**Product:** a battery-driven robotic camera dolly that runs without rails

**Who needs it**
- Camera crews and rental houses who want tracking shots where rails take too long to lay or can't be laid.
- A crew of two unloads it, sets it up, changes cameras often and moves between rooms and rough paths.

**What it must do**
- Carry cameras of 0.5 to 15 kg on its working stances, and up to 4 kg when folded.
- Reach 8 m/s on level ground, and climb a 30-degree ramp with 15 kg for short spells.
- Move in any direction, and turn on the spot, without first turning the camera.
- Keep the camera level while one wheel crosses a gently ramped bump or dip of 50 mm.
- Stay put on a ramp when parked, also after power is lost.

**Size and mass**
- Widest stance: at least 1.6 m across the circle through the wheels' ground contacts, with narrower settings.
- Folded: rolls through a 900 mm doorway and stands no taller than 1.1 m.
- 22 kg at most without camera.

**What it must fit**
- A 34 mm camera post, or a tripod whose three feet have 3/8-16 UNC threads.
- HDMI type C, 75 ohm BNC for SDI, and USB-C.

**Power**
- 24 V nominal. Batteries can be changed while it runs.
- No battery above 160 Wh, so that crews can fly with them.

**Environment**
- Outdoors: light rain, dust, gravel, grass. A puncture must not end a day's work.
- No loose cables that can catch.

**Making it**
- 120 a year.
- The maker is a small-series machine shop with hand assembly. It can justify no more than two moulds.

**Design reasoning**

**Three contacts that fold**

I start with the ground. Four wheels on stiff legs rock on gravel, and a fourth leg with its drives would add nearly 5 kg to a machine that I estimate at 17 kg, which uses up the 22 kg limit. Three wheels always touch, so I take three equal legs, 120 degrees apart.

The stance must go from 1.6 m across to something that passes a 900 mm door. I settle on a contact radius of 901 mm at the widest and 393 mm folded. A one-stage telescope would have to hide 508 mm of travel in those 393 mm, with the camera post in the middle. A single hinged tube folds, but tilts the steering axis with it. A parallelogram of two tubes, 560 mm from pivot to pivot, keeps the knee upright at every setting. The legs lock at 0, 24, 46 and 68 degrees from the widest: three working stances and the folded one. Folded, the triangle's inner radius is only 196 mm under a hub 0.87 m up, which suits the 4 kg limit.

About 23 kg rests on the suspensions: the 15 kg camera and some 8 kg of hub, legs and knees. That is 75 N a leg. At the widest stance it tries to spread the leg further with 75 N × 0.526 m = 39 N m. A stop on the bracket shares this, but if the sprung bolt takes it alone, 24 mm from the pivot, it sees 1.6 kN, or about 50 MPa over a tongue 4.2 mm deep and 7.9 mm wide. The tongue's root, 2.8 mm behind the load, bends with about 90 MPa; 303 stainless yields at some 200. The bolt is stainless, the notched bracket 7075. The tongue tapers by 6 degrees a side, to wedge out play without being pushed back. The upper tube, carbon fibre of 28 × 25 mm, bends with 33 N m where it leaves its fitting: 42 MPa on a section modulus of 785 mm³, where such laminates bear over 200. The lower tube mostly pulls, so 16 × 13 mm will do, and it is also the cable duct.

**Keeping the camera level**

A passive spring lets the camera tilt at each bump. A motor alone would have to hold 75 N × 0.178 m = 13.4 N m all day, while a 120 W motor of 0.55 N m through 8.57:1 gives 4.2 N m rated and 8 N m peak after losses. So a spring carries the weight and the motor corrects. Knee and steering head are joined by a second, short parallelogram of 178 mm, which keeps the steering axis upright as it swings 20 degrees each way.

The camera's weight varies thirtyfold, so the spring must be adjustable. A knob under the lower link moves the spring's anchor by 17 mm in 17 turns. With a rate of about 15 N/mm, the torque on the level arm goes from 13 to 4.9 N m; 15 kg and 0.5 kg need 13.4 and 4.9.

Two toothed-belt stages, 14 to 42 and 14 to 40 teeth, fit beside the motor, one inside the knee and one under its cover. At the 8 N m peak the second belt pulls 8 / 0.0191 = 419 N, and its 20 mm are good for 400 N. That is too much, so before release the controller must cap the arm's torque at 400 × 0.0191 = 7.6 N m, which still covers the 5.5 N m of a 50 mm dip. The model doesn't have this cap yet, and the belt needs a test.

**Going any way without turning the camera**

Two driven wheels and a castor can't move sideways. Roller wheels can, but they shake on gravel. I steer and drive all three. The steering axis passes through the middle of the tyre, so steering a standing wheel costs only scrub: 105 N × 0.8 × 20 mm = 1.7 N m. An 80 W motor with a 30:1 strain wave reducer gives 4 N m, 9 at peak. A slip ring in the hollow spindle allows endless turning; a plain cable would have to be unwound in the middle of a shot.

Cornering at half the wheel load puts 53 N at the ground, 240 mm below the middle of the steering bearings, or 13 N m. Two angular contact bearings back to back, with load lines meeting the axis 23 mm apart, see about 550 N from it.

**Speed and the ramp**

With a 210 mm wheel, 8 m/s is 730 rpm. The ramp asks for 32 kg × 9.81 × sin 30° = 157 N. Driving the wheel directly with a 0.068 N m/A motor would take 103 A for 7 N m; a 4:1 gear inside the hub brings that to 28 A, losses included. Three wheels then push 3 × 7 / 0.105 = 200 N. The planets are acetal, for quiet: at peak each carries 49 N over an 8 mm face, about 16 MPa at the tooth root.

The tyre is airless, with rows of cells in both sides, so there is nothing to puncture.

**Power and wiring**

216 Wh in one battery breaks the flying limit, so there are two packs of 108 Wh on the hub faces that the electronics box leaves free. Each has its own ideal diode, so either can leave while the other runs. A stop from 8 m/s returns ½ × 32 × 8² = 1.0 kJ, or 1.1 kJ with the spinning wheels. The packs take what they can, and two resistors in the hub core burn the rest. Power and data run through the lower tube, knee, lower link, head, slip ring and one fork arm.

**Making 120 a year**

Hub core, knees, links and heads are milled from 6061; sockets, rims and wheel covers are turned. Most covers and the box are printed in nylon powder, with no tooling. The fork would waste most of a block, so it is sand-cast in A356 and machined at its seats and pockets, and its arch widens both ways from the parting plane to free the pattern. The two moulds go to the tyre and the rubber key strip. Motors, reducers, bearings, belts, tubes, slip rings and the spring's mitre gearbox are bought.

Each wheel is closed first. The fork is bolted to the head from inside its arch, and then the wheel goes up into it with its leads in an open groove. The knee is built round its inner belt, and links join it to the head. Tubes are bonded in a jig and pinned to hub and knee. The hub's boards, box and batteries come last. For service, two taped panels, a foam plug and six screws free a wheel once its leads are unplugged, and the knee's drive flanges slide out so that it can be opened for a new belt.

**Against the brief**

- Camera 0.5 to 15 kg, 4 kg folded: met by calculation for lock, tube and spring with the camera centred over the hub; an off-centre camera, shocks and folded stability to be tested. Folded, a stop at 0.8 grip tips it once the centre of mass is above 196 / 0.8 = 245 mm, as it is, and in the narrowest working stance above 300 / 0.8 = 375 mm, which 15 kg over a hub 0.82 m up exceeds too. Even the widest stance tips above 450 / 0.8 = 563 mm, so switches at the leg locks must make the controller cap speed, braking and cornering for each stance, reckoned with the highest camera that I allow in it.
- 8 m/s: partly missed; reached on the motor's rating, 730 rpm × 0.66 m. Its back-EMF is then about 0.068 × 306 = 20.8 V of the packs' 22.2 V, so with packs running low it will fall short; to be tested. The wheel motors need a winding with less back-EMF, worked out for nearly empty packs, and will then draw more than 28 A on the ramp, for which the wheel boards, their plugs and leads must be checked.
- 30-degree ramp: not shown yet. For short spells 200 N of thrust beats the 157 N of a 17 kg dolly, but with brakes it may weigh 22 kg, which takes 181 N, and a start at 0.5 m/s² another 19 N, before rolling drag. So the new wheel motors must give more than 7 N m at the wheel, and the gears must be reckoned for it. Rated torque holds about 7 degrees after rolling drag. It calls for the widest stance, which tips once the common centre of mass is higher than 450 / tan 30° = 780 mm; with the dolly's own 17 kg at about 250 mm, that means a 15 kg camera at 1.38 m. Near that limit the downhill leg carries far more than its third, and its arm sinks onto its stop. Grip to be tested. Starts and stops lower that limit: 0.5 m/s² adds 0.06 to the ramp's tan 30° = 0.58, and arms at opposite ends of their swing lean the hub by 122 mm in 1,352 mm, another 0.09. That leaves 450 / 0.73 = 616 mm, or a 15 kg camera at 1.03 m. So on ramps over 10 degrees the controller must hold starts, stops and turns to 0.5 m/s² and speed to 1 m/s, and the crew keeps the camera's centre of mass below 0.9 m. The crew must also drive onto such a ramp at 1 m/s or less, because the controller feels it only once the dolly is on it, and slowing from 4 m/s at 0.5 m/s² would take 15 m. The dolly then stops in 2 s and 1 m, which leaves time to park the wheels before the stop key's latch cuts the power at 3 s. A stop through lost power isn't held to these limits, and waits for the wheel brakes.
- Any direction, turning on the spot: met.
- 50 mm bump or dip: travel met, 61 mm each way. With 15 kg, a 50 mm dip needs about 5.5 N m from the motor, which is above its rating and below its peak, so it can cross a dip but not stand in one for long. Levelling at speed to be tested.
- Parking: partly missed. The wheels park pointing at the hub, where the dolly can't roll. There is no mechanical brake, so if all power goes at once on a ramp with the wheels in line, it creeps away against its shorted motors. I traded a brake in each wheel for mass and room. That can't stand: each wheel needs a spring-applied brake that power holds open, also for battery changes on ramps, at some cost in mass and width; if power fails at speed, brakes and shorted motors together must slow the dolly too gently to tip it.
- Widest stance 1.6 m: met, 1.80 m.
- 900 mm doorway: met, 782 mm over the forks with the wheels in line.
- 1.1 m folded height: met, 968 mm, and 1,029 mm with the arms at full droop.
- 22 kg: still open. Without wheel brakes I estimate 17 kg; a sum piece by piece comes nearer 19 kg, which leaves 3 kg for the three brakes, so the first one gets weighed with them.
- Post, tripod threads and sockets: met, with a collet of 34.1 mm bore, a 3/8-16 UNC stud on each knee, and HDMI type C, 75 ohm BNC and USB-C on the box.
- 24 V, battery change while running, 160 Wh: met, with six lithium-ion cells in series (22.2 V, 25.2 V when full) and 108 Wh in each pack; on one pack the peak power is halved, so on a steep ramp packs should be changed only while the wheel brakes hold the dolly.
- Rain and dust: gaskets, seals and coated boards are in place; to be tested.
- Gravel and grass: open; their rolling drag must be set against the 3 × 1.55 / 0.105 = 44 N that the wheels can push for long, and then tried.
- Punctures: met. Loose cables: met, though two short loops lie open in the channel of each lower link.
- Two moulds: met.

**It can still run away or tip**

The switches at the leg locks with their caps, the controller's limits on ramps and on the arms' torque, the wheel motors' new winding with all that carries its current, and the wheel brakes aren't yet in the model that follows, and each of them holds up its release.

design.py (build123d, millimetres) builds the pieces and their assembly, and ends with product, the parts list, where each made piece names the folder of its shop programs. Its other words: bodies: what moves as one, the first standing still; joins: how the copies of a body hold; joints: a tree, each at 0 in the pose drawn; stops: copies that meet at the end of a range; loops: pins that close a linkage; couples: gears, screws, belts and cables; followers: pushed along until they touch; rolls: how it runs on the floor; springs: their two ends; cables: drawn only; order: each copy with the way it comes from, and how far; show: about six seconds of the product at work; comes_out: pulls right out; along: threaded on before the wire is fixed; carries: the load of its use; yearly: how many are made in a year; spec: the ratings, loads, sizes and flows of such a product; drives: what moves each axis; tools: tool points with their payload. Part 1 of 4:

FILE: design.py
"""A folding three-wheeled camera dolly with nine motors.

Each leg is built in its own frame: x runs outward from the hub, y across, z up.
"""

import math
from functools import cache

from build123d import *


# ---- Skeleton
LEGS = (60, 180, 300)  # bearings of the legs
BOX_AT, BATTERIES_AT = 240, (0, 120)
TYRE_R = 105
FORK_H = 126  # axle to the base of the steering head
HEAD_LOW = (-47, 24)  # lower link's pivot, from the base of the head
ARM = 178  # suspension links, pivot to pivot
ARM_RISE = (-2, 43)  # upper link's pivots from the lower link's
KNEE_UP = (-73, 63)  # upper tube's pivot, from the knee's drive axis
LEG_DROP = (-27, -36)  # lower tube's pivots from the upper tube's
LEG, LEG_SLOPE = 560, 20.2
SETTINGS = (0, 24, 46, 68)  # the three stances for 15 kg, from the widest, and the folded legs, on which it carries 4 kg
HUB_R = 77  # radius of the upper tube's pivot on the hub
ARM_SWING = 20

ARM_Z = TYRE_R + FORK_H + HEAD_LOW[1]
KNEE_X = HUB_R + LEG * math.cos(math.radians(LEG_SLOPE)) - KNEE_UP[0]
STEER_X = KNEE_X + ARM - HEAD_LOW[0]
HUB_UP = (HUB_R, 10.4)  # from the middle of the hub
HUB_Z = ARM_Z + KNEE_UP[1] + LEG * math.sin(math.radians(LEG_SLOPE)) - HUB_UP[1]
HUB_LOW = (HUB_UP[0] + LEG_DROP[0], HUB_UP[1] + LEG_DROP[1])
KNEE_LOW = (KNEE_UP[0] + LEG_DROP[0], KNEE_UP[1] + LEG_DROP[1])
HEAD_UP = (HEAD_LOW[0] + ARM_RISE[0], HEAD_LOW[1] + ARM_RISE[1])

# ---- Fits and standard parts
LEAD = 0.4  # lead-in chamfer of seats and shaft ends
SLIP, BOND, TIGHT = 0.05, 0.1, 0.04  # on the diameter: slip fit, glue line, press fit
RETAINED, SEAT_N7, DOWEL_TIGHT = 0.03, 0.01, 0.02  # play for retaining compound; bearing seats and dowel holes are so much under size
JOURNAL_K5, PLASTIC_TIGHT = 0.006, 0.09  # journals are so much over size; a bearing's press fit in acetal
CLEAR = {2.5: 2.9, 3: 3.4, 4: 4.5, 5: 5.5, 6: 6.6}  # clearance holes, ISO 273
CAP_ROOM = 6.4  # counterbore for the M3 cap screws of the steering drive, DIN 974
SINK = 2.24  # countersink of ISO 10642, in screw diameters
BEARINGS = {  # bore, outside, width, outside of the inner ring
    686: (6, 13, 5, 8.2), 688: (8, 16, 5, 10.6), 6800: (10, 19, 5, 12.9), 6801: (12, 21, 5, 14.9), 6805: (25, 37, 7, 28.8),
    71805: (25, 37, 7, 28.8)}
PIVOT_HEAD, PIVOT_SEAT, PIVOT_SCREW_L, PIN_TAPPED = (13.8, 1.5), (14, 1.6), 10, 12.5  # the flat heads bottom on their pin, clear of their seats in the ears
FOAM_T, FOAM_GAP = 1, 0.7  # gaskets as cut and as squeezed

# ---- Hub
CORE_R, CORE_H, CORE_BORE = 50, 37, 40  # CORE_H is half the height
PAD_R, PAD_SCREWS = 42, ((19.5, 15), (-19.5, -15))  # faces for the box and the batteries
SLOT_R, LUG_W = 31, 16
NOTCH_R, NOTCH_W, NOTCH_TOP = 36.5, 35, -10  # room for the lower fittings
GALLERY_R, GALLERY_W, GALLERY_ARC = 31.5, 16, 30  # cable ways
RESISTOR_D, RESISTOR_Z = 15.9, (-19, 36)  # two brake resistors in the gallery behind the box
CUTOFF_D, PROBE_D, SENSORS_Z = 4, 3, (1, 16)  # a thermal cut-off and a thermistor lie in the two valleys between them
RING_R, RING_W, RING_H, WINDOW_W = 35.5, 10, 13, 30  # cable ring under the core and its way into the box
WINDOW_Z = (2.5 - CORE_H, RING_H - CORE_H)
BRACKET_SCREWS, BRACKET_SEAT_R = (-12, 18), 26
SOCKET_SCREW_R, SOCKET_SEAT = 27.3, 6
POST_D, NOSE_D, NOSE_PITCH = 34, 46, 1.5  # for a 34 mm monopod tube; thread M46 x 1.5
FLANGE_H, NOSE_H = 12, 44
CONE = ((POST_D / 2 + 0.25, 31.5), (20.2, NOSE_H))  # the collet's seat, steep enough to let go
COLLET_Z, COLLET_SLIT, LINER_T = (39, 56), 3, 0.8  # the collet and its rubber lining
NUT_D, NUT_Z, NUT_THREAD_END = 50, (22, 59), 47
COLLAR = ((26.4, 14), (29, 35), (26.5, 59.5), (23.9, 63.5))  # barrel of the grip
COLLAR_FLUTES = 14
SECTOR_R, STOP_S, NOTCH_S, TONGUE, TONGUE_TAPER = 26, 26.5, 22.3, 6, 6  # spread lock; the tongue wedges in its notch, and its taper locks itself
BLOCK_X, BLOCK_TOP, GRIP_SCREW_Z = 92, 40, 32
GRIP_D, GRIP_FOOT, GRIP_TOP, GRIP_BEND, GRIP_BOW = 10, 26, 66, 18, 104
BOX_X = (45, 63, 81)  # back, shoulder and face of the interface box
BOX_BACK, BOX_FACE, BOX_WALL = (84, 74), (62, 66), 2
BASE_RIM = 0.8  # the base ends in a square rim behind the gasket
BOX_BLENDS = (5, 2.5, 1.2)  # radii at its shoulder, its brow and its face
BOX_SCREWS = ((49.5, -30), (49.5, 30))
KEYS, KEY_W = ((-16, -17.5), (0, -16), (16, -17.5)), (9, 12, 9)  # mode, stop, power
KEY_WEB, KEY_SKIRT, KEY_MAT, MAT_BEAD = 0.8, 3, 9, (0.8, 0.25)  # each key hangs in a free skirt, so thick and so wide; the mat round it seals with a bead
FRAME_X, FRAME_SCREWS = (72, 74), ((-28.2, -17.5), (28.2, -17.5), (-9, -29.6), (9, -29.6))  # the frame behind the mat: its back, and its seats in the cover
LAMPS = [(0, z) for z in (-1, 4, 9, 14)]
USB_AT, HDMI_AT, PORT_AT, SDI_AT, AERIAL_X = (-13, 17), (14, 17), (-14, 2), (15, 1), 59
BNC_D, BNC_PITCH, BNC_FLAT, BNC_X = 9.525, 25.4 / 32, 4.1, (76.7, 79.7)  # the SDI jack's 3/8-32 UNEF thread, its flat, and the wall that it clamps
BOX_BOARD, BOARD_HOLES = (70, 54), [(y, z) for y in (-31.5, 31.5) for z in (-21, 21)]  # both boards in the box
POWER_X, CONTROL_X = 51.4, 66
BATTERY_PADS, RESISTOR_PADS = ((30.5, 13), (30.5, 6)), ((-31, -4), (-31, -10))  # on the power board, plus first; the battery's are on both sides
LEG_PLUGS, BUS_PLUGS, LINK_PLUG = [(y, -5.5) for y in (0, -20.5, 20.5)], ((10.25, -22), (-10.25, -22), (31.5, -9)), (0, 23.5)  # power and CAN of each leg, and the control board
PROBE_PLUG = (5, -21)  # the thermistor's, on the power board's back
CONTROL_PLUGS = ((6, 23), (-22, 23), (-9, 23))  # to the power board, the video link and the extension socket: 12, 4 and 6 ways, so that no lead fits another
BOARD_T, SWITCH_H = 1.6, 2.5
LINK_SIZE, LINK_T, LINK_AT = (40, 24), 7, (-6.5, 21.5)  # the video link lies on the core, which cools it
BATTERY_X, BATTERY_W, BATTERY_H, BATTERY_WALL = (51.5, 98.5), 79, 70, 1.8
DOCK_X, RAIL_Z, RAIL_W = 46.5, (-8, 30), (40, 46)  # floor and dovetail of the battery's dock
LATCH_W, LATCH_T, LATCH_Z, BARB = 10, (3.2, 1.7), (10, 40), 1.5  # the dock's latch tapers from its root to its barb, and takes 6 N at its thumb tab
DOCK_RIB, DOCK_FLARE = (11, 3, 1.5), 2  # place, width and height of the rib that keys the pack, and the flare of the mouth
CELL_D, CELL_L, CELLS_Z = 21.2, 73.5, -0.9  # 21700 cells with their straps and insulators
PLUG_SIZE, PLUG_X = (16, 8), DOCK_X + BARB + 0.3  # the pack's plug
LEAD_CHANNEL = (32, 49.5, 12.5)  # width, floor and length of the leads' way from that plug to the valley between two cells

# ---- Legs
UPPER_TUBE, LOWER_TUBE = (28, 25), (16, 13)  # outside, inside
FITTING_W, FITTING_H, CLEVIS_GAP, FITTING_BAR = 33, 32, 18.15, 38
LOCK_END, SPIGOT_END = 94, 122
KNEE_SOCKET, LOWER_SOCKET = (26, 52), (26, 48)
LOWER_H, LOWER_BAR, LOWER_SLEEVE = 24, 36, 19.5
KNEE_SLOT, LOWER_SLOT = 18, 20
PIN_D, BUSH_D = 8, 10
BOLT_D, BOLT_S, BOLT_NOTCH, BOLT_FLOOR = 10, (NOTCH_S, 58), (43, 54.4), 74
TONGUE_END = STOP_S + 0.7
KEY_FLAT, KEY_AT = (31, 40.5, -3.5), (38, -5.05)  # a flat under the bolt runs on a dowel, which keeps the tongue square to the notches
TRUNK_HOLE = 12  # the trunk's plugs pass it before the split grommets go in
BOLT_TAIL_D, BOLT_LIFT = 6.5, 4.5  # the tail guides the spring, and stops bolt and lever on the floor of the bore
LOCK_SPRING = (9, 1, 6, 22.5)  # outside, wire, coils, free length
LEVER_AT, LEVER_W, LEVER_SLOT, LEVER_LIFT, LEVER_PIN = (52, 11), 12, (38.5, 64), 33, 3

# ---- Knee and stabiliser
KNEE_W, KNEE_EDGE, NOSE_R, LOBE_R = 16.5, 0.4, 22, 11  # KNEE_W is half the width
MOTOR_AT, IDLER_AT = (-51, -4), (-38, 32)
BELLY_R, COVER_R, PLATE_R, COVER_H, COVER_WALL = 30.5, 26, 20.3, 14, 1.6
MOUNT_AT = (-28, 90)
KNEE_SCREWS, LUG_SCREW = ((1.5, 27), (-21, -20)), (-79, 38)
KNEE_DOWELS, DOWEL_HOLES = ((-20, 47), (-60, 54)), {1: 2.98, -1: 3.03}  # tight in one half, a slip fit in the other
MOTOR_ROOM, MOTOR_DEPTH, BELT_DEPTH, MOTOR_PCD = 23.5, 12.5, 10.5, 25
MOTOR_SLIDE, MOTOR_TURN = 0.7, 30  # the motor slides each way to tension the first belt, and its screws stand clear of that belt
CABLE_POCKET = ((-63, 20), (-47, 46))  # a wall of 1 mm parts it from the second belt
COVER_SCREW_R = 16
BELT_PITCH, BELT_BACK, BELT_GUARD = 3, 1.27, 0.4  # 3 mm GT3, good for 20 N a mm of width; the pockets stand too close for a tooth to jump
MOTOR_TEETH, IDLER_TEETH, FIRST_BELT = 14, 42, (18.8, 27.8)  # first stage
PINION_TEETH, PULLEY_TEETH, SECOND_BELT = 14, 40, 20  # second stage
TENSIONER_AT, ECCENTRIC, ECCENTRIC_TURN = (-16.5, 29), 0.9, -35  # an eccentric takes up 1.2 mm of the second belt
ROLLER_D, ROLLER_BORE, TENSIONER_ENDS, TENSIONER_SEAT = 13, 7, (9, 5), 3  # its roller, and its journals in the motor half and the driver half
PULLEY_W, PULLEY_HUB, HEX = 20.4, 18.6, 10  # the hub stands loose in the knee, and holds the pulley for the flanges' hexagons
FLANGE_D, FLANGE_T, FLANGE_PCD, FLANGE_PILOT = 33, 4.5, 24, 15
EAR_IN, UPPER_OUT, LOWER_OUT, LINK_EDGE = 17.55, 22, 26.5, 0.8  # half widths of the links
UPPER_BEAM, UPPER_WEB, LOWER_BEAM, LOWER_FLOOR = (11, 26), 3, (-17, -4.5), 2
BAY_X, LOWER_WALL = (35, 55, 147), 3  # the lower link's walls thin evenly from its ears to the anchor's rails, and stay so as far as the sill
CROSS_RIB_X, CROSS_RIB_TOP = (25, 28.5), -11  # a rib along the inner edge of its floor ties the two ears together
SILL_X, SILL_TOP, SILL_GROOVE = (154, 167.5), -12.5, 8  # the lower link's seat for the bump stops, and the cable's way through it
SILL_MOUTH = 4  # radius of that way's mouth, in which the cable slides
HORN_R, HORN = 9, (-23.4, 1.6, 2.5)  # the head's horn, from its lower pivot; its underside lands flat on the stops
BUMPER_Y, BUMPER_NOSE = (4.2, 16.2), (-18.2, -11.8)  # the stops, and where their noses meet the head, from its pivot
DRAINS, DRAIN_D = ((31, -13), (31, 13)), 4  # in the lower link's floor
CONNECTOR_X, CONNECTOR_Y, CONNECTOR_W = (66, 106), 18.2, 9  # the arm's cable parts here
SPRING_PIN, SPRING_PIN_D = (160.3, 17.3), 7  # on the upper link; the plain pin passes the spring's closed eye, whose bore is 8.2
SPRING_PIN_TAPPED, EYE_SPACER = 8, (10, 7.2, 15)  # a spacer on each side keeps the eye in the middle
LOAD_X, KNOB_D, KNOB_Z, KNOB_TURN, KNOB_SCREW_Z = 48, 28, (-34, -22), 20, -27  # the knob
ADJUSTER_W, ADJUSTER_PILOT, ADJUSTER_EARS, ADJUSTER_SCREWS = 16, 14, -7, ((LOAD_X, -11.5), (LOAD_X, 11.5))  # the mitre gearbox over the knob
LOAD_D, LOAD_PITCH, LOAD_Z, LOAD_TRAVEL = 6, 1, -10.5, 17  # its lead screw along the lower link: 17 turns from 15 kg to 0.5 kg
ANCHOR_X, ANCHOR_PIN, ANCHOR_PIN_D, ANCHOR_NUT = (LOAD_X + ADJUSTER_W / 2, 89), (64, 2.5), 5, 8  # the spring's anchor, which stands at its 15 kg end
ANCHOR_SLOT = (-8, 13, 5.2)  # for the spring's loop: its ends, from the pin, and its width
SLIDE_W, SLIDE_NECK, SLIDE_H, SLIDE_PLAY, RAILS_W, RAILS_TOP = 20, 12, 4.5, 0.2, 26, -6.5  # its T-slot in the lower link
LOAD_END = ANCHOR_X[1] + LOAD_TRAVEL
RAILS_X, STOP_PINS = (ANCHOR_X[0], LOAD_END + 6), [(LOAD_END + 1.5, y) for y in (-9, 9)]  # two dowels close the slot; their ends show under the link
SPRING_D, SPRING_WIRE, SPRING_COILS, SPRING_FREE, SPRING_LOOP = 24, 3.8, 17, 97, 17
SPRING_EYE = 12  # its loops are reduced to this mean diameter, which keeps them under 850 MPa
SPRING_SPAN = (ARM_RISE[0] + SPRING_PIN[0] - ANCHOR_PIN[0], ARM_RISE[1] + SPRING_PIN[1] - ANCHOR_PIN[1])
SPRING_SEATS = [(SPRING_WIRE + d) / 2 for d in (ANCHOR_PIN_D, SPRING_PIN_D)]
SPRING_FITTED = math.hypot(*SPRING_SPAN) + sum(SPRING_SEATS)
MOUNT_D, MOUNT_H, MOUNT_FLAT, MOUNT_SWING = 26, 21, 12, (-93, 85)
STUD_D, STUD_PITCH, STUD_TOP, STUD_THREAD = 9.525, 25.4 / 16, 60.5, 10  # 3/8-16 UNC, for a tripod's foot
MOUNT_KNOB = ((15, 21.2), (17.5, 38), (16, 50.5), (13.5, 53))

# ---- Steering head, heights from its base
HEAD_R, HEAD_TAPER, HEAD_H, HEAD_SLANT = 35.5, 7, 64, 11
LUG_FACE, LUG_BLEND, LUG_SCREW_AT = -48, 8.5, (-43, 50)
TOE_X, TOE_H, TOE_R = -56, 2, 8
ENCODER_R, ENCODER_H, SPIGOT_LEAD = (26, 32), 2.5, 0.3  # a spigot of the fork centres the encoder's ring
SEAL_CORD, SEAL_SEAT = 1.8, (68.2, 1.1)  # a greased O-ring round the encoder's ring seals the fork against the head
LID_R = 27.4
REDUCER_D, REDUCER_Z, REDUCER_PCD, OUTPUT_PCD, STEER_RATIO = 50, (18, 30), 44, 19.5, 30  # strain wave gear, size 14
STEER_MOTOR_D, STEER_MOTOR_Z = 38, (31, 44)
STEER_BEARINGS = (1, 10)  # a preloaded pair, back to back: their lines of load meet the axis 23 mm apart
PILOT_Z, PRELOAD_GAP = 15, 0.5  # the flexspline's pilot enters the upper bearing; the spindle ends short of it, so that its screws clamp the inner rings
SPINDLE_TOP = PILOT_Z - PRELOAD_GAP
OUTPUT_DOWELS, OUTPUT_DOWEL_Z = 45, SPINDLE_TOP - 5  # two dowels between the screws carry the steering torque across that gap
HEAD_ROOM_R, HEAD_FLOOR, HEAD_SEAT = 25.4, 55, 47.5
RISER_X, RISER_D, INLET_Z = -26.5, 8, 14  # cable way; the inlet lies close under the lower pivot, and moves 3.5 each way along the link
INLET_ROOM = 8.4  # height of the tunnel in front of it
SPINDLE_FLANGE, SPINDLE_Z, FORK_PCD = 44, (-5.5, -0.5), 34
SPINDLE_RECESS = (18, 3.2)  # diameter and depth; the counterbores of the spindle's screws open into it
SLIP_RING, SLIP_EARS, EARS_TURN = (12.5, -5.5, 21.6), (25, 6, 1.5), -45  # the ears of its case lie in a slot of the spindle, which drives it
CABLE_TUBE, CORE_STUB, TUBE_MOUTH = (6, 3.8, 22.5), (5, 4), 0.3  # the tube holds the slip ring's core still, by its stub; its mouth is eased for the leads
TUBE_FLATS, TUBE_KEYWAY, HEAD_WEB = 5, (6.2, 5.1, 1.6), (49.5, 51.5)  # its flats stand in an oblong hole of the head
DRIVER_D, DRIVER_W, DRIVER_HOLES, PAD_T = 46, 36, 19, 0.5  # the driver board of the stabiliser and steering motors
SUPPLY_PLUG, MOTOR_PLUG, SENSOR_PLUG, PLUG_H = (-12.6, 6.5), (12.6, 0), (-14, -7), 2  # on the driver board

# ---- Fork, heights from the axle
FORK_ROWS = ((78, 27, 51.2, 7), (88, 27.4, 51.2, 8), (98, 28.8, 51.1, 11), (107, 31, 50.4, 17),
             (115, 33.2, 46.8, 25), (121, 34.7, 41.4, 31.5), (125.5, 35.3, 35.7, 34.6))  # z, half length, half width, corner
FORK_GAP, FORK_SEAT, ARCH_TOP, ARCH_R, ARCH_FLARE = 36.3, 37, 112, 24, 23
ARCH_SEAM = 0.6  # a fine step runs round the arch where its flare begins
LEDGE_Y, SEAT_R, STUB_END = 35.5, 16, FORK_SEAT - SLIP  # the wheel goes up between its seats until its stubs meet the ledges
PANEL_R, PANEL_TOP, PANEL_Y, PANEL_T = 21, 86, 50, 1
POCKET_R, POCKET_Y, WHEEL_BOARD_Z = 19, 42, 50
WHEEL_BOARD, WHEEL_BOARD_HOLES = (36, 72), ((-14, 32), (14.4, -12))
WHEEL_SUPPLY, WHEEL_BUS, WHEEL_PHASES, WHEEL_SENSORS = (0, 21), (12, 32.5), (0, -21.5), ((-12.8, -31.8), (12.8, -31.8))  # its plugs face up and down the pocket
LEG_RELIEFS, RELIEF_SIZE, RELIEF_DEPTH = ((0, 26), (0, -26)), (16, 15), 2  # room under it for the plugs' legs
LEAD_R, LEAD_W, DROPOUT_W, DROPOUT_Y, PLUG_T = 9.6, 6.4, 16, 44, 10  # the wheel's leads leave under the axle, by a groove that is open below
AXLE_PCD, CROWN_SEAT, CROWN_GROOVE = 17, 115, 115.5
FORK_DUCT = ((0, -17, 124.5), (0, -44, 101))

# ---- Wheel, along its axis from the middle
TYRE_W, TYRE_BORE, TREAD_N = 27, 65.6, 48  # TYRE_W is half the width; the tyre is stretched onto the rim
GROOVE_W, GROOVE_CORNER = 6.2, 1.5  # the tread's two rows of grooves stand half a pitch apart
BEAD_SQUEEZE = 1  # each cover squeezes the tyre's bead by so much
TYRE_LUGS, TYRE_LUG = 12, (8, 135, 8)  # lugs in its bore lie in notches of the rim, and carry the drive: diameter, pitch circle and length
CELL_ROWS, CELL_DEPTH, CELL_WEB = ((75.4, 80.7), (81.9, 87.2), (88.4, 93.6)), 22, 1.3
RIM_R, RIM_W, RIM_BORE, RIM_BARREL, COVER_PCD = 67, 23, 112, 65, 125
WHEEL_COVER = ((74, 26), (49, 26), (41, 31), (26, 31), (24, 34.5))
WHEEL_BEARING_Y = 26.5
MODULE, SUN, PLANET, RING, BACKLASH, GEAR_Y = 1, 24, 36, 96, 0.1, (13, 21)
PLANET_R = MODULE * (SUN + PLANET) / 2
STATOR_D, STATOR_BORE, STATOR_Y, MAGNET_D = 62, 30, (-19, -7), 70
WHEEL_ENCODER_D, WHEEL_ENCODER_Y, WHEEL_RING_Y = 29, (STATOR_Y[1], -3.6), (-3, -2)  # the rotor's encoder
WHEEL_RING_SEAT = 0.7  # depth of the recess that centres its ring in the rotor's cup
ROTOR_BEARINGS, PLANET_BEARING_Y, CARRIER_Y, AXLE_TIP = (-1, 4), 14.5, (21.7, 25.8), 8


# ---- Sketch and feature helpers
def polar(r, angle, about=(0, 0)):
    return (about[0] + r * math.cos(math.radians(angle)), about[1] + r * math.sin(math.radians(angle)))


def ring_of(pcd, count, start=0, about=(0, 0)):
    return [polar(pcd / 2, start + 360 * k / count, about) for k in range(count)]


def seat_d(bearing):
    return BEARINGS[bearing][1] - SEAT_N7


def journal_r(bearing):
    return (BEARINGS[bearing][0] + JOURNAL_K5) / 2


def side(y=0):
    """A plane along the leg; its sketch is drawn in x and z, and it faces -y."""
    return Plane((0, y, 0), x_dir=(1, 0, 0), z_dir=(0, -1, 0))


def on_side(points, y):
    return [(x, y, z) for x, z in points]


def on_level(points, z):
    return [(x, y, z) for x, y in points]


def on_front(points, x):
    return [(x, y, z) for y, z in points]


def contour(*circles, plane=Plane.XY):
    """The outline that a string takes round circles (x, y, r), anticlockwise: r < 0 is hollow, r = 0 a corner."""
    ways = [math.atan2(b[1] - a[1], b[0] - a[0]) + math.asin((a[2] - b[2]) / math.dist(a[:2], b[:2]))
            for a, b in zip(circles, (*circles[1:], circles[0]))]
    touch = lambda c, way: (c[0] + c[2] * math.sin(way), c[1] - c[2] * math.cos(way))
    with BuildSketch(plane) as sketch:
        with BuildLine():
            for k, c in enumerate(circles):
                if c[2]:
                    sense = math.copysign(1, c[2])
                    turn = sense * (sense * (ways[k] - ways[k - 1]) % math.tau)
                    ThreePointArc(touch(c, ways[k - 1]), touch(c, ways[k - 1] + turn / 2), touch(c, ways[k]))
                Line(touch(c, ways[k]), touch(circles[(k + 1) % len(circles)], ways[k]))
        make_face()
    return sketch.sketch


def polygon(*points, plane=Plane.XY):
    with BuildSketch(plane) as sketch:
        with BuildLine():
            Polyline(*points, close=True)
        make_face()
    return sketch.sketch


def half_section(*points):
    """(radius, z) corners of a piece that is turned about z."""
    return polygon(*points, plane=Plane.XZ)


def rounded(w, h, r, plane=Plane.XY, at=((0, 0),)):
    with BuildSketch(plane) as sketch:
        with Locations(*at):
            RectangleRounded(w, h, r) if r else Rectangle(w, h)
    return sketch.sketch


def discs(d, plane=Plane.XY, at=((0, 0),), bore=0):
    with BuildSketch(plane) as sketch:
        with Locations(*at):
            Circle(d / 2)
            if bore:
                Circle(bore / 2, mode=Mode.SUBTRACT)
    return sketch.sketch


def holes(points, toward, d, depth, counterbore=None, sink=0, lead=0):
    """Holes from points on a face, with a counterbore (d, depth), a countersink's diameter or a lead-in."""
    mouth = max(sink, d + 2 * lead)
    if counterbore:
        top = [(counterbore[0] / 2, 0), (counterbore[0] / 2, counterbore[1]), (d / 2, counterbore[1])]
    else:
        top = [(mouth / 2, 0), (d / 2, (mouth - d) / 2)] if mouth > d else [(d / 2, 0)]
    cutter = Solid.revolve(half_section((0, 0), *top, (d / 2, depth), (0, depth)).face(), 360, Axis.Z)
    add([cutter.moved(Location(Plane(p, z_dir=toward))) for p in points], mode=Mode.SUBTRACT)


def between(sketch, y0, y1, mode=Mode.ADD):
    """Extrudes a sketch that lies on side() from y0 to y1."""
    extrude(sketch.moved(Pos(0, y0, 0)), amount=abs(y1 - y0), dir=(0, math.copysign(1, y1 - y0), 0), mode=mode)


def rise(sketch, z0, z1, mode=Mode.ADD):
    """Extrudes a level sketch from z0 to z1."""
    extrude(sketch.moved(Pos(0, 0, z0)), amount=abs(z1 - z0), dir=(0, 0, math.copysign(1, z1 - z0)), mode=mode)


def forward(sketch, x0, x1, mode=Mode.ADD):
    """Extrudes a sketch that lies on Plane.YZ from x0 to x1."""
    extrude(sketch.moved(Pos(x0, 0, 0)), amount=abs(x1 - x0), dir=(math.copysign(1, x1 - x0), 0, 0), mode=mode)


def involute(teeth, root, tip, backlash, steps=4):
    """Flanks of a 20 degree spur gear with a tooth on +x, as lists of points, anticlockwise."""
    pitch = MODULE * teeth / 2
    base = pitch * math.cos(math.radians(20))
    inv = lambda r: math.tan(a := math.acos(min(1, base / r))) - a
    half = lambda r: math.degrees((math.pi * MODULE / 2 - backlash) / (2 * pitch) + inv(pitch) - inv(r))
    radii = [root + (tip - root) * k / steps for k in range(steps + 1)]
    return [[polar(r, 360 * k / teeth + sense * half(r)) for r in radii[::-sense]] for k in range(teeth) for sense in (-1, 1)]


def gear_outline(flanks):
    edges = []
    for flank, following in zip(flanks, flanks[1:] + flanks[:1]):
        edges += [Edge.make_three_point_arc(flank[0], flank[len(flank) // 2], flank[-1]), Edge.make_line(flank[-1], following[0])]
    return Face(Wire(edges))


def spur(teeth):
    return gear_outline(involute(teeth, MODULE * (teeth / 2 - 1.25), MODULE * (teeth / 2 + 1), BACKLASH))


def ring_gaps():
    return involute(RING, MODULE * (RING / 2 - 0.9), MODULE * (RING / 2 + 1.25), -BACKLASH)


def pulley_r(teeth):
    """Outside radius of a 3 mm GT pulley."""
    return BELT_PITCH * teeth / math.tau - 0.381


def pulley_outline(teeth):
    groove, depth = 0.85, 1.14
    space = contour((groove - depth, 0, groove), (0.3, -1.2 * groove, 0), (0.3, 1.2 * groove, 0))
    with BuildSketch() as sketch:
        Circle(pulley_r(teeth))
        with PolarLocations(pulley_r(teeth), teeth):
            add(space, mode=Mode.SUBTRACT)
    return sketch.sketch


def barrel(points, inside):
    """Half section of a grip: an arc through three points, a round end, then the corners inside."""
    with BuildSketch(Plane.XZ) as sketch:
        with BuildLine():
            belly = ThreePointArc(*points[:3])
            TangentArc(points[2], points[3], tangent=belly % 1)
            Polyline(points[3], *inside, points[0])
        make_face()
    return sketch.sketch


def flutes(count, r, d, z0, z1):
    with PolarLocations(r, count):
        with Locations((0, 0, (z0 + z1) / 2)):
            Cylinder(d / 2, z1 - z0, mode=Mode.SUBTRACT)


# ---- Hub
@cache
def make_hub_core():
    with BuildPart() as core:
        with BuildSketch():
            Circle(CORE_R)
            Circle(CORE_BORE / 2, mode=Mode.SUBTRACT)
            with PolarLocations(PAD_R + 10, 3):
                Rectangle(20, 80, mode=Mode.SUBTRACT)
            with PolarLocations(SLOT_R + 15, 3, LEGS[0]):
                Rectangle(30, LUG_W + BOND, mode=Mode.SUBTRACT)
            for pad in (BOX_AT, *BATTERIES_AT):
                arc = Edge.make_circle(GALLERY_R, start_angle=pad - GALLERY_ARC / 2, end_angle=pad + GALLERY_ARC / 2)
                SlotArc(arc, GALLERY_W, mode=Mode.SUBTRACT)
        extrude(amount=CORE_H, both=True)
        rise(discs(2 * RING_R + RING_W, bore=2 * RING_R - RING_W), -CORE_H, RING_H - CORE_H, Mode.SUBTRACT)
        rise(Rot(0, 0, BOX_AT) * rounded(14, WINDOW_W, 3, at=[(PAD_R, 0)]), -CORE_H, RING_H - CORE_H, Mode.SUBTRACT)
        for leg in LEGS:
            turn = Rot(0, 0, leg)
            at = lambda x, y, z: (turn * Pos(x, y, z)).position
            notch = rounded(NOTCH_W, 60, 5.5, Plane.YZ.offset(NOTCH_R), [(0, NOTCH_TOP - 30)])
            extrude(turn * notch, amount=20, dir=at(1, 0, 0), mode=Mode.SUBTRACT)
            holes([at(-PAD_R, 0, z) for z in BRACKET_SCREWS], at(1, 0, 0), CLEAR[6], PAD_R + SLOT_R, (11, PAD_R + BRACKET_SEAT_R))
            holes([at(-PAD_R, -y, z) for y, z in PAD_SCREWS], at(1, 0, 0), 4, 9.5)
        for way in (1, -1):
            holes(on_level(ring_of(2 * SOCKET_SCREW_R, 3, LEGS[0]), way * CORE_H), (0, 0, -way), 4, 9)
            holes([(0, 0, way * CORE_H)], (0, 0, -way), CORE_BORE, 1, lead=LEAD)
    return core.part


def post_socket(*flange):
    """A flange with the threaded nose that takes collet and collar."""
    bore, nose, spigot = CONE[0][0], NOSE_D / 2, (CORE_BORE - SLIP) / 2
    revolve(half_section((bore, -3), (spigot - LEAD, -3), (spigot, LEAD - 3), (spigot, 0), *flange, (nose - 1.2, FLANGE_H),
                         (nose - 1.2, FLANGE_H + 4), (nose, FLANGE_H + 5.2), (nose, NOSE_H - 1.2), (nose - 1.2, NOSE_H),
                         CONE[1], CONE[0]), Axis.Z)
    holes(on_level(ring_of(2 * SOCKET_SCREW_R, 3), FLANGE_H), (0, 0, -1), CLEAR[4], FLANGE_H, (7.5, FLANGE_H - SOCKET_SEAT))


@cache
def make_top_socket():
    with BuildPart() as socket:
        post_socket((PAD_R - 0.5, 0), (PAD_R - 0.5, 5), (36, FLANGE_H))
    return socket.part


@cache
def make_bottom_socket():
    with BuildPart() as socket:
        post_socket((CORE_R - 1, 0), (CORE_R - 1, 2), (32.5, 9), (32.5, FLANGE_H))
        with BuildSketch():
            with PolarLocations(NOTCH_R + 15, 3):
                RectangleRounded(30, NOTCH_W, 5.5)
            with PolarLocations(PAD_R + 10, 3, 60):
                Rectangle(20, 80)
        extrude(amount=FLANGE_H, mode=Mode.SUBTRACT)
    return socket.part


@cache
def make_collet():
    (r0, z0), (r1, z1) = CONE
    foot, bore = r0 + (r1 - r0) * (COLLET_Z[0] - z0) / (z1 - z0), (POST_D + BOND) / 2 + LINER_T
    with BuildPart() as collet:
        revolve(half_section((bore, COLLET_Z[0]), (foot, COLLET_Z[0]), (r1, z1), (r1, COLLET_Z[1]),
                             (bore + LEAD, COLLET_Z[1]), (bore, COLLET_Z[1] - LEAD)), Axis.Z)
        rise(rounded(10, COLLET_SLIT, 0, at=[(bore, 0)]), *COLLET_Z, Mode.SUBTRACT)
    return collet.part


@cache
def make_collar_nut():
    r, thread, (z0, z1) = NUT_D / 2, NOSE_D / 2, NUT_Z
    with BuildPart() as nut:
        revolve(half_section((thread, z0), (r, z0), (r, z1 - LEAD), (r - LEAD, z1), (18.5, z1), (18.5, COLLET_Z[1]), (21, COLLET_Z[1]),
                             (21, NUT_THREAD_END + 4), (thread + 0.3, NUT_THREAD_END + 4), (thread + 0.3, NUT_THREAD_END),
                             (thread, NUT_THREAD_END)), Axis.Z)
    return nut.part


@cache
def make_collar_grip():
    bore = NUT_D / 2 + BOND
    with BuildPart() as grip:
        revolve(barrel(COLLAR, [(19, COLLAR[3][1]), (19, NUT_Z[1]), (bore, NUT_Z[1]), (bore, COLLAR[0][1])]), Axis.Z)
        flutes(COLLAR_FLUTES, COLLAR[1][0] + 1.5, 6, COLLAR[0][1], COLLAR[3][1])
    return grip.part


def tongue_half(s):
    """Half the thickness of the lock's tongue, and half the width of its notches, at a distance from the pivot."""
    return TONGUE / 2 - (STOP_S - s) * math.tan(math.radians(TONGUE_TAPER))


@cache
def make_leg_bracket():
    half, foot = LUG_W / 2, RING_H + 0.5 - CORE_H
    wide, folded = -LEG_SLOPE, -LEG_SLOPE - SETTINGS[-1]
    corner = lambda angle, s, w: polar(w, angle + 90, polar(s, angle, HUB_UP))
    with BuildPart() as bracket:
        between(contour((SLOT_R, foot, 0), (NOTCH_R, foot - 3, -3), (*HUB_LOW, 10), (*corner(folded, STOP_S + 0.5, -15), -3), (*corner(folded, STOP_S, -11), 0),
                        (*corner(folded, STOP_S, -TONGUE / 2), 0), (*HUB_UP, 0), (*corner(wide, STOP_S, TONGUE / 2), 0), (*corner(wide, STOP_S - 1, 13.5), 1),
                        (BLOCK_X + 3, 23, -3), (BLOCK_X - 4, BLOCK_TOP - 4, 4), (62, BLOCK_TOP - 4, 4), (SLOT_R + 14, CORE_H - 0.5, 0), (SLOT_R, CORE_H - 0.5, 0),
                        plane=side()), -half, half)
        wedge = polygon(HUB_UP, *[polar(2 * SECTOR_R, angle, HUB_UP) for angle in (folded - 10, (folded + wide) / 2, wide + 10)], plane=side())
        between(discs(2 * SECTOR_R, side(), [HUB_UP]) & wedge, -half, half)
        for setting in SETTINGS:  # notches of the spread lock
            ends = [(*polar(s, wide - setting, HUB_UP), tongue_half(s) * math.cos(math.radians(TONGUE_TAPER))) for s in (NOTCH_S, STOP_S + 4)]
            between(contour(*ends, plane=side()), -half, half, Mode.SUBTRACT)
        between(discs(17, side(), [(47, 3)]), -half, half, Mode.SUBTRACT)
        for way in (1, -1):
            holes(on_side([HUB_UP, HUB_LOW], way * half), (0, -way, 0), BUSH_D, half, lead=LEAD)
        holes([(SLOT_R, 0, z) for z in BRACKET_SCREWS], (1, 0, 0), 6, 14.5)
        holes([(HUB_R, 0, BLOCK_TOP)], (0, 0, -1), GRIP_D + 0.5, BLOCK_TOP - GRIP_FOOT)
        holes([(BLOCK_X, 0, GRIP_SCREW_Z)], (-1, 0, 0), CLEAR[4], BLOCK_X - HUB_R, sink=4 * SINK)
    return bracket.part


@cache
def make_loop_grip():
    foot = Vector(*polar(HUB_R, 60), GRIP_FOOT)
    way = Vector(*polar(1, GRIP_BOW / 2 - 90))
    knee, level = foot + Vector(0, 0, GRIP_TOP - GRIP_BEND - GRIP_FOOT), foot + way * GRIP_BEND + Vector(0, 0, GRIP_TOP - GRIP_FOOT)
    flip = lambda p: Vector(p.X, -p.Y, p.Z)
    with BuildPart() as grip:
        with BuildLine() as path:
            Line(foot, knee)
            TangentArc(knee, level, tangent=(0, 0, 1))
            TangentArc(level, flip(level), tangent=way)
            TangentArc(flip(level), flip(knee), tangent=-flip(way))
            Line(flip(knee), flip(foot))
        sweep(discs(GRIP_D, Plane(foot)), path.wire())
        for angle in (60, -60):
            holes([(*polar(HUB_R + GRIP_D, angle), GRIP_SCREW_Z)], (*polar(-1, angle), 0), 4, 2 * GRIP_D)
    return grip.part


@cache
def make_box_base():
    back, (w, h) = BOX_X[0], BOX_BACK
    with BuildPart() as base:
        loft([rounded(w - less, h, 8, Plane.YZ.offset(x)) for x, less in ((PAD_R, 10), (back - BASE_RIM, 0), (back, 0))], ruled=True)
        forward(discs(6, Plane.YZ, BOARD_HOLES), back, POWER_X)
        for way in (1, -1):
            top = way * (h / 2 - BOX_WALL - 0.3)
            forward(rounded(6, 6, 1, Plane.YZ, [(y, top - way * 3) for _, y in BOX_SCREWS]), back, BOX_SCREWS[0][0] + 4)
            holes(on_level(BOX_SCREWS, top), (0, 0, -way), 1.7, 6)
        holes(on_front(BOARD_HOLES, POWER_X), (-1, 0, 0), 1.7, 7)
        holes(on_front(PAD_SCREWS, back), (-1, 0, 0), CLEAR[4], 3, sink=4 * SINK)
        forward(rounded(WINDOW_W, WINDOW_Z[1] - WINDOW_Z[0], 2, Plane.YZ, [(0, sum(WINDOW_Z) / 2)]), PAD_R, back, Mode.SUBTRACT)
        forward(rounded(LINK_SIZE[0] + 0.6, LINK_SIZE[1] + 0.6, 0, Plane.YZ, [LINK_AT]), PAD_R, back, Mode.SUBTRACT)
    return base.part


@cache
def make_box_gasket():
    with BuildPart() as gasket:
        extrude(rounded(*BOX_BACK, 8) - rounded(*[size - 2 * BOX_WALL for size in BOX_BACK], 8 - BOX_WALL), amount=FOAM_T)
    return gasket.part


def d_section(d, flat):
    """The SDI jack's thread, or its hole, with the flat on top."""
    return discs(d, Plane.YZ) - rounded(d, 2, 0, Plane.YZ, [(0, flat + 1)])


def box_sections(wall):
    back, shoulder, face = BOX_X
    rows = ((back + FOAM_GAP, *BOX_BACK, 8), (shoulder, *BOX_BACK, 8), (face - 2, BOX_FACE[0] + 3, BOX_FACE[1] + 2, 6), (face, *BOX_FACE, 5))
    if wall:
        rows = (*rows[:2], (face - 3, *rows[2][1:]))
    return [rounded(w - 2 * wall, h - 2 * wall, r - wall, Plane.YZ.offset(x)) for x, w, h, r in rows]


def round_keys(more):
    """The outlines of the three keys, so much wider."""
    with BuildSketch(Plane.YZ) as sketch:
        for key, at in zip(KEY_W, KEYS):
            with Locations(at):
                RectangleRounded(key + more, key + more, 2 + more / 2)
    return sketch.sketch


@cache
def make_box_cover():
    face, (w, h) = BOX_X[2], BOX_BACK
    with BuildPart() as cover:
        loft(box_sections(0), ruled=True)
        for x, r in zip((BOX_X[1], face - 2, face), BOX_BLENDS):
            fillet(cover.edges().filter_by_position(Axis.X, x - 0.01, x + 0.01).filter_by(lambda edge: edge.bounding_box().size.X < 0.01), r)
        loft(box_sections(BOX_WALL), ruled=True, mode=Mode.SUBTRACT)
        forward(rounded(w + 2, h + 2, 9, Plane.YZ) - rounded(w - 1, h - 1, 7.5, Plane.YZ), 55, 56, Mode.SUBTRACT)  # seam
        extrude(rounded(56, 58, 4.5, Plane.YZ.offset(face)), amount=-0.7, taper=45, mode=Mode.SUBTRACT)  # the panel lies in a bevelled frame
        forward(rounded(21, 31, 3, Plane.YZ, [(-14, 10.5), (14, 10.5)]), face - 1.3, face, Mode.SUBTRACT)
        forward(round_keys(0.8), face - 4, face, Mode.SUBTRACT)
        for size, at in (((3.6, 9.4, 1.5), USB_AT), ((4.2, 11.6, 1), HDMI_AT), ((12.4, 7.4, 0.5), PORT_AT)):
            forward(rounded(*size, Plane.YZ, [at]), face - 4, face, Mode.SUBTRACT)
        holes(on_front(LAMPS, face), (-1, 0, 0), 2.7, 4)
        forward(discs(5.6, Plane.YZ, FRAME_SCREWS), FRAME_X[1], face - 3)
        holes(on_front(FRAME_SCREWS, FRAME_X[1]), (1, 0, 0), 1.7, 5)
        forward(discs(15, Plane.YZ, [SDI_AT]), BNC_X[0], face - 3)
        forward(Pos(0, *SDI_AT) * d_section(BNC_D + 0.3, BNC_FLAT + 0.15), BNC_X[0], face, Mode.SUBTRACT)
        holes([(AERIAL_X, 0, -h / 2)], (0, 0, 1), 6.7, 3)
        for way in (1, -1):
            holes(on_level(BOX_SCREWS, way * h / 2), (0, 0, -way), 2.6, 3)
    return cover.part


@cache
def make_key_strip():
    """A key goes down its 0.7 mm under about 5 N, of which the switch takes 1.6."""
    inside, (bead, proud) = BOX_X[2] - 3, MAT_BEAD
    with BuildPart() as strip:
        forward(round_keys(KEY_MAT), inside - 1, inside)
        forward(round_keys(KEY_MAT - 1) - round_keys(KEY_MAT - 1 - 2 * bead), inside, inside + proud)
        forward(round_keys(2 * KEY_SKIRT), inside - 1 + KEY_WEB, inside, Mode.SUBTRACT)
        forward(round_keys(0), inside - 1, BOX_X[2] + 0.8)
        fillet(strip.edges().group_by(Axis.X)[-1], 0.6)
        forward(discs(5, Plane.YZ, KEYS), CONTROL_X + BOARD_T + SWITCH_H + 0.4, inside)
    return strip.part


@cache
def make_key_frame():
    back, seat = FRAME_X
    with BuildPart() as frame:
        forward(round_keys(KEY_MAT), back, BOX_X[2] - 4)
        for y, z in FRAME_SCREWS:
            root = min(KEYS, key=lambda key: math.dist(key, (y, z)))
            forward(contour((y, z, 2.8), (*root, 5), plane=Plane.YZ), back, seat)
        forward(round_keys(2 * KEY_SKIRT), back, BOX_X[2], Mode.SUBTRACT)
        holes(on_front(FRAME_SCREWS, back), (1, 0, 0), 2.6, seat - back)
    return frame.part


@cache
def make_light_guide():
    inside = BOX_X[2] - 3
    with BuildPart() as guide:
        forward(rounded(4, 20, 1, Plane.YZ, [(0, (LAMPS[0][1] + LAMPS[-1][1]) / 2)]), inside - 1.5, inside)
        forward(discs(2, Plane.YZ, LAMPS), CONTROL_X + BOARD_T + 1.5, BOX_X[2] - 0.5)
    return guide.part


def board(size, hole_places):
    extrude(rounded(*size, 3), amount=BOARD_T)
    holes(on_level(hole_places, BOARD_T), (0, 0, -1), 2.7, BOARD_T)


@cache
def make_power_board():
    with BuildPart() as pcb:
        board(BOX_BOARD, BOARD_HOLES)
        holes(on_level([(way * y, z) for y, z in BATTERY_PADS for way in (1, -1)], BOARD_T), (0, 0, -1), 3, BOARD_T)
        holes(on_level(RESISTOR_PADS, BOARD_T), (0, 0, -1), 2.15, BOARD_T)
    return pcb.part


@cache
def make_control_board():
    with BuildPart() as pcb:
        board(BOX_BOARD, BOARD_HOLES)
    return pcb.part


def dovetail(play, flare=0, z=0):
    x0, x1, (neck, root) = DOCK_X + 0.3 - play, BATTERY_X[0], [w / 2 + play + flare for w in RAIL_W]
    return polygon((x0, -root), (x1, -neck), (x1, neck), (x0, root), plane=Plane.XY.offset(z))


@cache
def make_battery_dock():
    catch, (root, tab), (thick, thin), top = RAIL_Z[1] + 0.5, LATCH_Z, LATCH_T, BATTERY_H / 2
    rib, rib_w, rib_h = DOCK_RIB
    with BuildPart() as dock:
        forward(rounded(54, BATTERY_H, 5, Plane.YZ), PAD_R, BATTERY_X[0] - 0.3)
        loft([dovetail(0.3, flare, z) for flare, z in ((0, RAIL_Z[0]), (0, top - 3 * DOCK_FLARE), (DOCK_FLARE, top))], ruled=True, mode=Mode.SUBTRACT)
        between(polygon((DOCK_X, RAIL_Z[0]), (DOCK_X + rib_h, RAIL_Z[0]), (DOCK_X + rib_h, RAIL_Z[1]), (DOCK_X, RAIL_Z[1] + rib_h), plane=side()), rib - rib_w / 2, rib + rib_w / 2)
        forward(rounded(46, 14, 3, Plane.YZ, [(0, -24)]), DOCK_X, BATTERY_X[0], Mode.SUBTRACT)
        forward(rounded(16.2, 8, 0, Plane.YZ, [(0, RAIL_Z[0] - 4)]), DOCK_X - 0.5, BATTERY_X[0], Mode.SUBTRACT)  # the socket's seat
        holes([(DOCK_X, 0, BRACKET_SCREWS[0])], (-1, 0, 0), 7, DOCK_X - PAD_R)
        rise(rounded(2 * (DOCK_X - PAD_R), LATCH_W + 2.4, 0, at=[(PAD_R, 0)]), root, tab, Mode.SUBTRACT)
        between(polygon((DOCK_X - thick, root), (DOCK_X, root), (DOCK_X, catch), (DOCK_X + BARB, catch), (DOCK_X + BARB, catch + 1), (DOCK_X, catch + 5), (DOCK_X, tab),
                        (DOCK_X - thin, tab), (DOCK_X - thin, catch), plane=side()), -LATCH_W / 2, LATCH_W / 2)  # latch
        holes(on_front(PAD_SCREWS, BOX_X[0]), (-1, 0, 0), CLEAR[4], 3, sink=4 * SINK)
        holes(on_front(PAD_SCREWS, BOX_X[0]), (1, 0, 0), 9.4, 8)
    return dock.part


def battery_outline(wall):
    (x0, x1), h = BATTERY_X, BATTERY_H / 2
    return contour((x0 + 4, 4 - h, 4 - wall), (x1 - 8, 8 - h, 8 - wall), (x1 - 13, h - 13, 13 - wall), (x0 + 4, h - 4, 4 - wall), plane=side())


@cache
def make_battery_case():
    half, (rib, rib_w, rib_h), (plug_w, plug_h), (width, floor, length) = BATTERY_W / 2, DOCK_RIB, PLUG_SIZE, LEAD_CHANNEL
    with BuildPart() as case:
        between(battery_outline(0), -half, half - BATTERY_WALL)
        between(battery_outline(BATTERY_WALL), BATTERY_WALL - half, half, Mode.SUBTRACT)
        loft([dovetail(0, flare, z) for flare, z in ((-1, RAIL_Z[0]), (0, RAIL_Z[0] + 3), (0, RAIL_Z[1]))], ruled=True)
        rise(rounded(2 * rib_h + 0.6, rib_w + 1, 0, at=[(DOCK_X, rib)]), *RAIL_Z, Mode.SUBTRACT)
        forward(rounded(plug_w + 0.2, plug_h, 0, Plane.YZ, [(0, RAIL_Z[0] + plug_h / 2)]), DOCK_X, BATTERY_X[0], Mode.SUBTRACT)  # the plug's seat
        for w, x in ((plug_w - 1, PLUG_X), (width, floor)):
            forward(rounded(w, length, 1.5, Plane.YZ, [(0, RAIL_Z[0] + plug_h + length / 2)]), x, BATTERY_X[0] + BATTERY_WALL, Mode.SUBTRACT)
    return case.part


@cache
def make_battery_lid():
    half = BATTERY_W / 2
    with BuildPart() as lid:
        between(battery_outline(0), half - BATTERY_WALL, half)
        between(battery_outline(BATTERY_WALL + 0.2), half - BATTERY_WALL - 1.5, half - BATTERY_WALL)
    return lid.part

# ---- Legs. A fitting has its pivot at the origin and its tube along +x.
def pivot_holes(points, half):
    """Holes for pins through both ears, with the seats of their screws."""
    for way in (1, -1):
        holes(on_side(points, way * half), (0, -way, 0), PIN_D, half, PIVOT_SEAT)


def clevis(outline, slot_end):
    """Flats, outline, slot and pin hole of a fitting's forked end."""
    half = FITTING_W / 2
    between(outline, -half, half, Mode.INTERSECT)
    rise(rounded(60, CLEVIS_GAP, 0, at=[(slot_end - 30, 0)]), -20, 20, Mode.SUBTRACT)
    pivot_holes([(0, 0)], half)


@cache
def make_lock_fitting():
    r, bar, tube, bore = FITTING_H / 2, FITTING_BAR / 2, (UPPER_TUBE[1] - BOND) / 2, 10.5
    with BuildPart() as fitting:
        revolve(polygon((-r, 0), (-r, bar), (56, bar), (74, r - 0.2), (LOCK_END - 1, r - 0.2), (LOCK_END, r - 1.2), (LOCK_END, tube),
                        (SPIGOT_END - 0.5, tube), (SPIGOT_END, tube - 0.5), (SPIGOT_END, bore), (BOLT_FLOOR + 5, bore), (BOLT_FLOOR + 5, 0)), Axis.X)
        clevis(contour((0, 0, r), (SPIGOT_END, -r, 0), (SPIGOT_END, r, 0), plane=side()), STOP_S)
        holes([(0, 0, 0)], (1, 0, 0), BOLT_D, BOLT_FLOOR)
        rise(rounded(LEVER_SLOT[1] - LEVER_SLOT[0], LEVER_W + 0.3, 3, at=[(sum(LEVER_SLOT) / 2, 0)]), 0, r, Mode.SUBTRACT)
        holes(on_side([LEVER_AT, KEY_AT], 20), (0, -1, 0), LEVER_PIN - DOWEL_TIGHT, 40)
    return fitting.part


@cache
def make_knee_fitting():
    r, (floor, end), bore = FITTING_H / 2, KNEE_SOCKET, (UPPER_TUBE[0] + BOND) / 2
    with BuildPart() as fitting:
        revolve(polygon((-13, 0), (-13, FITTING_BAR / 2), (14, FITTING_BAR / 2), (end - 6, r - 0.2), (end - 0.6, r - 0.2), (end, r - 0.8),
                        (end, bore + LEAD), (end - LEAD, bore), (floor, bore), (floor, 0)), Axis.X)
        clevis(contour((0, 0, 13), (30, -r, 0), (end, -r, 0), (end, r, 0), (30, r, 0), plane=side()), KNEE_SLOT)
    return fitting.part


@cache
def make_lower_fitting():
    r, (floor, end), bore, sleeve = LOWER_H / 2, LOWER_SOCKET, (LOWER_TUBE[0] + BOND) / 2, LOWER_SLEEVE / 2
    with BuildPart() as fitting:
        revolve(polygon((-r, 0), (-r, LOWER_BAR / 2), (20, LOWER_BAR / 2), (30, sleeve), (end - 0.5, sleeve), (end, sleeve - 0.5),
                        (end, bore + LEAD), (end - LEAD, bore), (floor, bore), (floor, TRUNK_HOLE / 2), (0, TRUNK_HOLE / 2), (0, 0)), Axis.X)
        clevis(contour((0, 0, r), (end, -r, 0), (end, r, 0), plane=side()), LOWER_SLOT)
    return fitting.part


@cache
def make_lock_bolt():
    r, (tip, seat), tail, end = BOLT_D / 2 - 0.06, BOLT_S, BOLT_TAIL_D / 2, BOLT_FLOOR - BOLT_LIFT
    with BuildPart() as bolt:
        revolve(polygon((tip, 0), (tip, r - LEAD), (tip + LEAD, r), (seat - LEAD, r), (seat, r - LEAD), (seat, tail),
                        (end - LEAD, tail), (end, tail - LEAD), (end, 0)), Axis.X)
        for way in (1, -1):  # the shoulders stand square to the tongue's flanks, and clear of the bracket
            root = (TONGUE_END, way * tongue_half(TONGUE_END))
            between(polygon((tip, way * tongue_half(tip)), root, polar(3, way * (90 + TONGUE_TAPER), root), (tip, way * 6), plane=side()), -6, 6, Mode.SUBTRACT)
        between(rounded(KEY_FLAT[1] - KEY_FLAT[0], 4, 0, side(), [(sum(KEY_FLAT[:2]) / 2, KEY_FLAT[2] - 2)]), -6, 6, Mode.SUBTRACT)
        between(rounded(BOLT_NOTCH[1] - BOLT_NOTCH[0], 6, 0, side(), [(sum(BOLT_NOTCH) / 2, 3)]), -6, 6, Mode.SUBTRACT)
    return bolt.part


@cache
def make_lock_lever():
    half, top = LEVER_W / 2, FITTING_H / 2
    with BuildPart() as lever:
        between(contour((LEVER_AT[0], 2.6, 2.3), (57.3, 5.6, -3), (*LEVER_AT, 4), (59, top - 3, -3), (70, top + 1, 1), (76, 19.5, -4),
                        (100.5, 27, 3), (80, 20, 10), (55, 19.5, 5.5), (47.5, 17.5, 2.5), plane=side()), -half, half)
        holes([(LEVER_AT[0], half, LEVER_AT[1])], (0, -1, 0), LEVER_PIN + 0.1, LEVER_W)
    return lever.part


def coil_room(outer, wire, z0, z1):
    rise(discs(outer, bore=outer - 2 * wire), z0, z1)


@cache
def make_lock_spring():
    with BuildPart() as spring:
        coil_room(*LOCK_SPRING[:2], 0, BOLT_FLOOR - BOLT_S[1])
    return spring.part


def axle_pin(d, length, thread, depth=None):
    """A pin with a screw in each end."""
    r, h = d / 2, length / 2
    revolve(half_section((0, -h), (r - LEAD, -h), (r, LEAD - h), (r, h - LEAD), (r - LEAD, h), (0, h)), Axis.Z)
    for way in (1, -1):
        holes([(0, 0, way * h)], (0, 0, -way), thread, depth or h)


def pivot_pin(width):
    """It passes through both ears of a fork of that width, and carries the load in shear."""
    axle_pin(PIN_D - 0.03, width - 2 * PIVOT_HEAD[1], 5, PIN_TAPPED)


@cache
def make_leg_pin():
    with BuildPart() as pin:
        pivot_pin(FITTING_W)
    return pin.part


@cache
def make_arm_pin():
    with BuildPart() as pin:
        pivot_pin(2 * UPPER_OUT)
    return pin.part


@cache
def make_head_pin():
    with BuildPart() as pin:
        pivot_pin(2 * LOWER_OUT)
    return pin.part


@cache
def make_mount_pin():
    with BuildPart() as pin:
        axle_pin(PIN_D - SLIP, LUG_W - 0.4, 5)
    return pin.part


@cache
def make_spring_pin():
    with BuildPart() as pin:
        axle_pin(SPRING_PIN_D, 2 * EAR_IN, 3, SPRING_PIN_TAPPED)
    return pin.part


# ---- Knee. Its origin is the drive axis of the lower link.
OVAL_L = math.dist(MOTOR_AT, IDLER_AT)
OVAL_LEAN = math.degrees(math.atan2(IDLER_AT[1] - MOTOR_AT[1], IDLER_AT[0] - MOTOR_AT[0]))
KNEE_DRIVER_AT = polar(2, OVAL_LEAN, MOTOR_AT)
MOTOR_SCREWS = ring_of(MOTOR_PCD, 4, OVAL_LEAN + MOTOR_TURN, MOTOR_AT)
ROLLER_AT = polar(ECCENTRIC, ECCENTRIC_TURN, TENSIONER_AT)
NOSE_GROOVE, GROOVE_DEPTH = ((-29, 17), polar(15.2, 100), polar(15.2, 70)), 4.6  # the arm's cable is bedded in it
NOSE_MOUTH = (polar(15.2, 40), polar(26, 0), polar(27, 30))  # its mouth opens wide, for the cable to swing in


def knee_half(way):
    """What both halves share; way is the side, +1 or -1, on which it lies."""
    face, lug, out = way * KNEE_W, way * LUG_W / 2, (0, way, 0)
    into = (0, -way, 0)
    between(contour((*MOTOR_AT, BELLY_R), (0, 0, NOSE_R), (*ARM_RISE, LOBE_R), (*IDLER_AT, COVER_R + 0.5), plane=side()), 0, face)
    chamfer(faces().sort_by(Axis.Y)[-1 if way > 0 else 0].edges(), KNEE_EDGE)
    between(contour((*KNEE_LOW, LOBE_R), (-96, -4, -14), (*MOTOR_AT, BELLY_R), (*ARM_RISE, LOBE_R - 0.5), (-10.5, 62, -5.5), (*MOUNT_AT, 10), (-48, 67.5, -8.5),
                    (*KNEE_UP, 10.5), (-90, 44.5, -5.5), plane=side()), 0, lug)
    between(discs(2 * MOTOR_ROOM, side(), [MOTOR_AT]), 0, way * MOTOR_DEPTH, Mode.SUBTRACT)
    between(contour(*[(*p, 6) for p in CABLE_POCKET], plane=side()), 0, way * MOTOR_DEPTH, Mode.SUBTRACT)
    guards = [(*at, pulley_r(teeth) + BELT_BACK + BELT_GUARD) for at, teeth in (((0, 0), PULLEY_TEETH), (IDLER_AT, PINION_TEETH))]
    between(contour(*guards, plane=side()), 0, way * BELT_DEPTH, Mode.SUBTRACT)
    between(discs(ROLLER_D + 3.4, side(), [TENSIONER_AT]), 0, way * BELT_DEPTH, Mode.SUBTRACT)
    between(discs(16, side(), [polar(MOTOR_ROOM, 29, MOTOR_AT)]), 0, way * BELT_DEPTH, Mode.SUBTRACT)  # joins the two pockets
    between(contour((*CABLE_POCKET[0], 3), (-80, 22, 3), plane=side()), 0, way * 3, Mode.SUBTRACT)  # the leg's cable comes in here
    between(contour((-80, 22, 3), (-95, 7, 3), plane=side()), 0, way * 3, Mode.SUBTRACT)
    holes([(0, face, 0)], into, seat_d(6801), BEARINGS[6801][2], lead=LEAD)
    holes([(0, face, 0)], into, PULLEY_HUB + 0.4, KNEE_W)
    holes(on_side([ARM_RISE], face), into, BUSH_D, KNEE_W, lead=LEAD)
    holes(on_side([IDLER_AT], way * BELT_DEPTH), out, seat_d(686), BEARINGS[686][2], lead=LEAD)
    holes(on_side([IDLER_AT], face), into, 10, KNEE_W)
    holes(on_side([KNEE_UP, KNEE_LOW], lug), into, BUSH_D, LUG_W, lead=LEAD)
    holes(on_side([MOUNT_AT], lug), into, PIN_D, LUG_W, lead=LEAD)
    holes(on_side(KNEE_DOWELS, 0), out, DOWEL_HOLES[way], 5.5)


@cache
def make_knee_motor_half():
    with BuildPart() as half:
        knee_half(1)
        holes(on_side(KNEE_SCREWS, KNEE_W), (0, -1, 0), CLEAR[3], KNEE_W, (6, 7))
        holes(on_side([LUG_SCREW], LUG_W / 2), (0, -1, 0), CLEAR[3], LUG_W, (6, 3.5))
        holes(on_side([TENSIONER_AT], BELT_DEPTH), (0, 1, 0), TENSIONER_ENDS[0], TENSIONER_SEAT, lead=LEAD)
        holes(on_side([TENSIONER_AT], KNEE_W), (0, -1, 0), CLEAR[3], KNEE_W, sink=3 * SINK)
        for at, width in ((MOTOR_AT, 12.1), *[(screw, CLEAR[3]) for screw in MOTOR_SCREWS]):
            between(contour(*[(*polar(way * MOTOR_SLIDE, OVAL_LEAN, at), width / 2) for way in (1, -1)], plane=side()), 0, KNEE_W, Mode.SUBTRACT)
        holes(on_side(ring_of(2 * COVER_SCREW_R, 2, OVAL_LEAN + 90, MOTOR_AT), KNEE_W), (0, -1, 0), 3, KNEE_W)
    return half.part
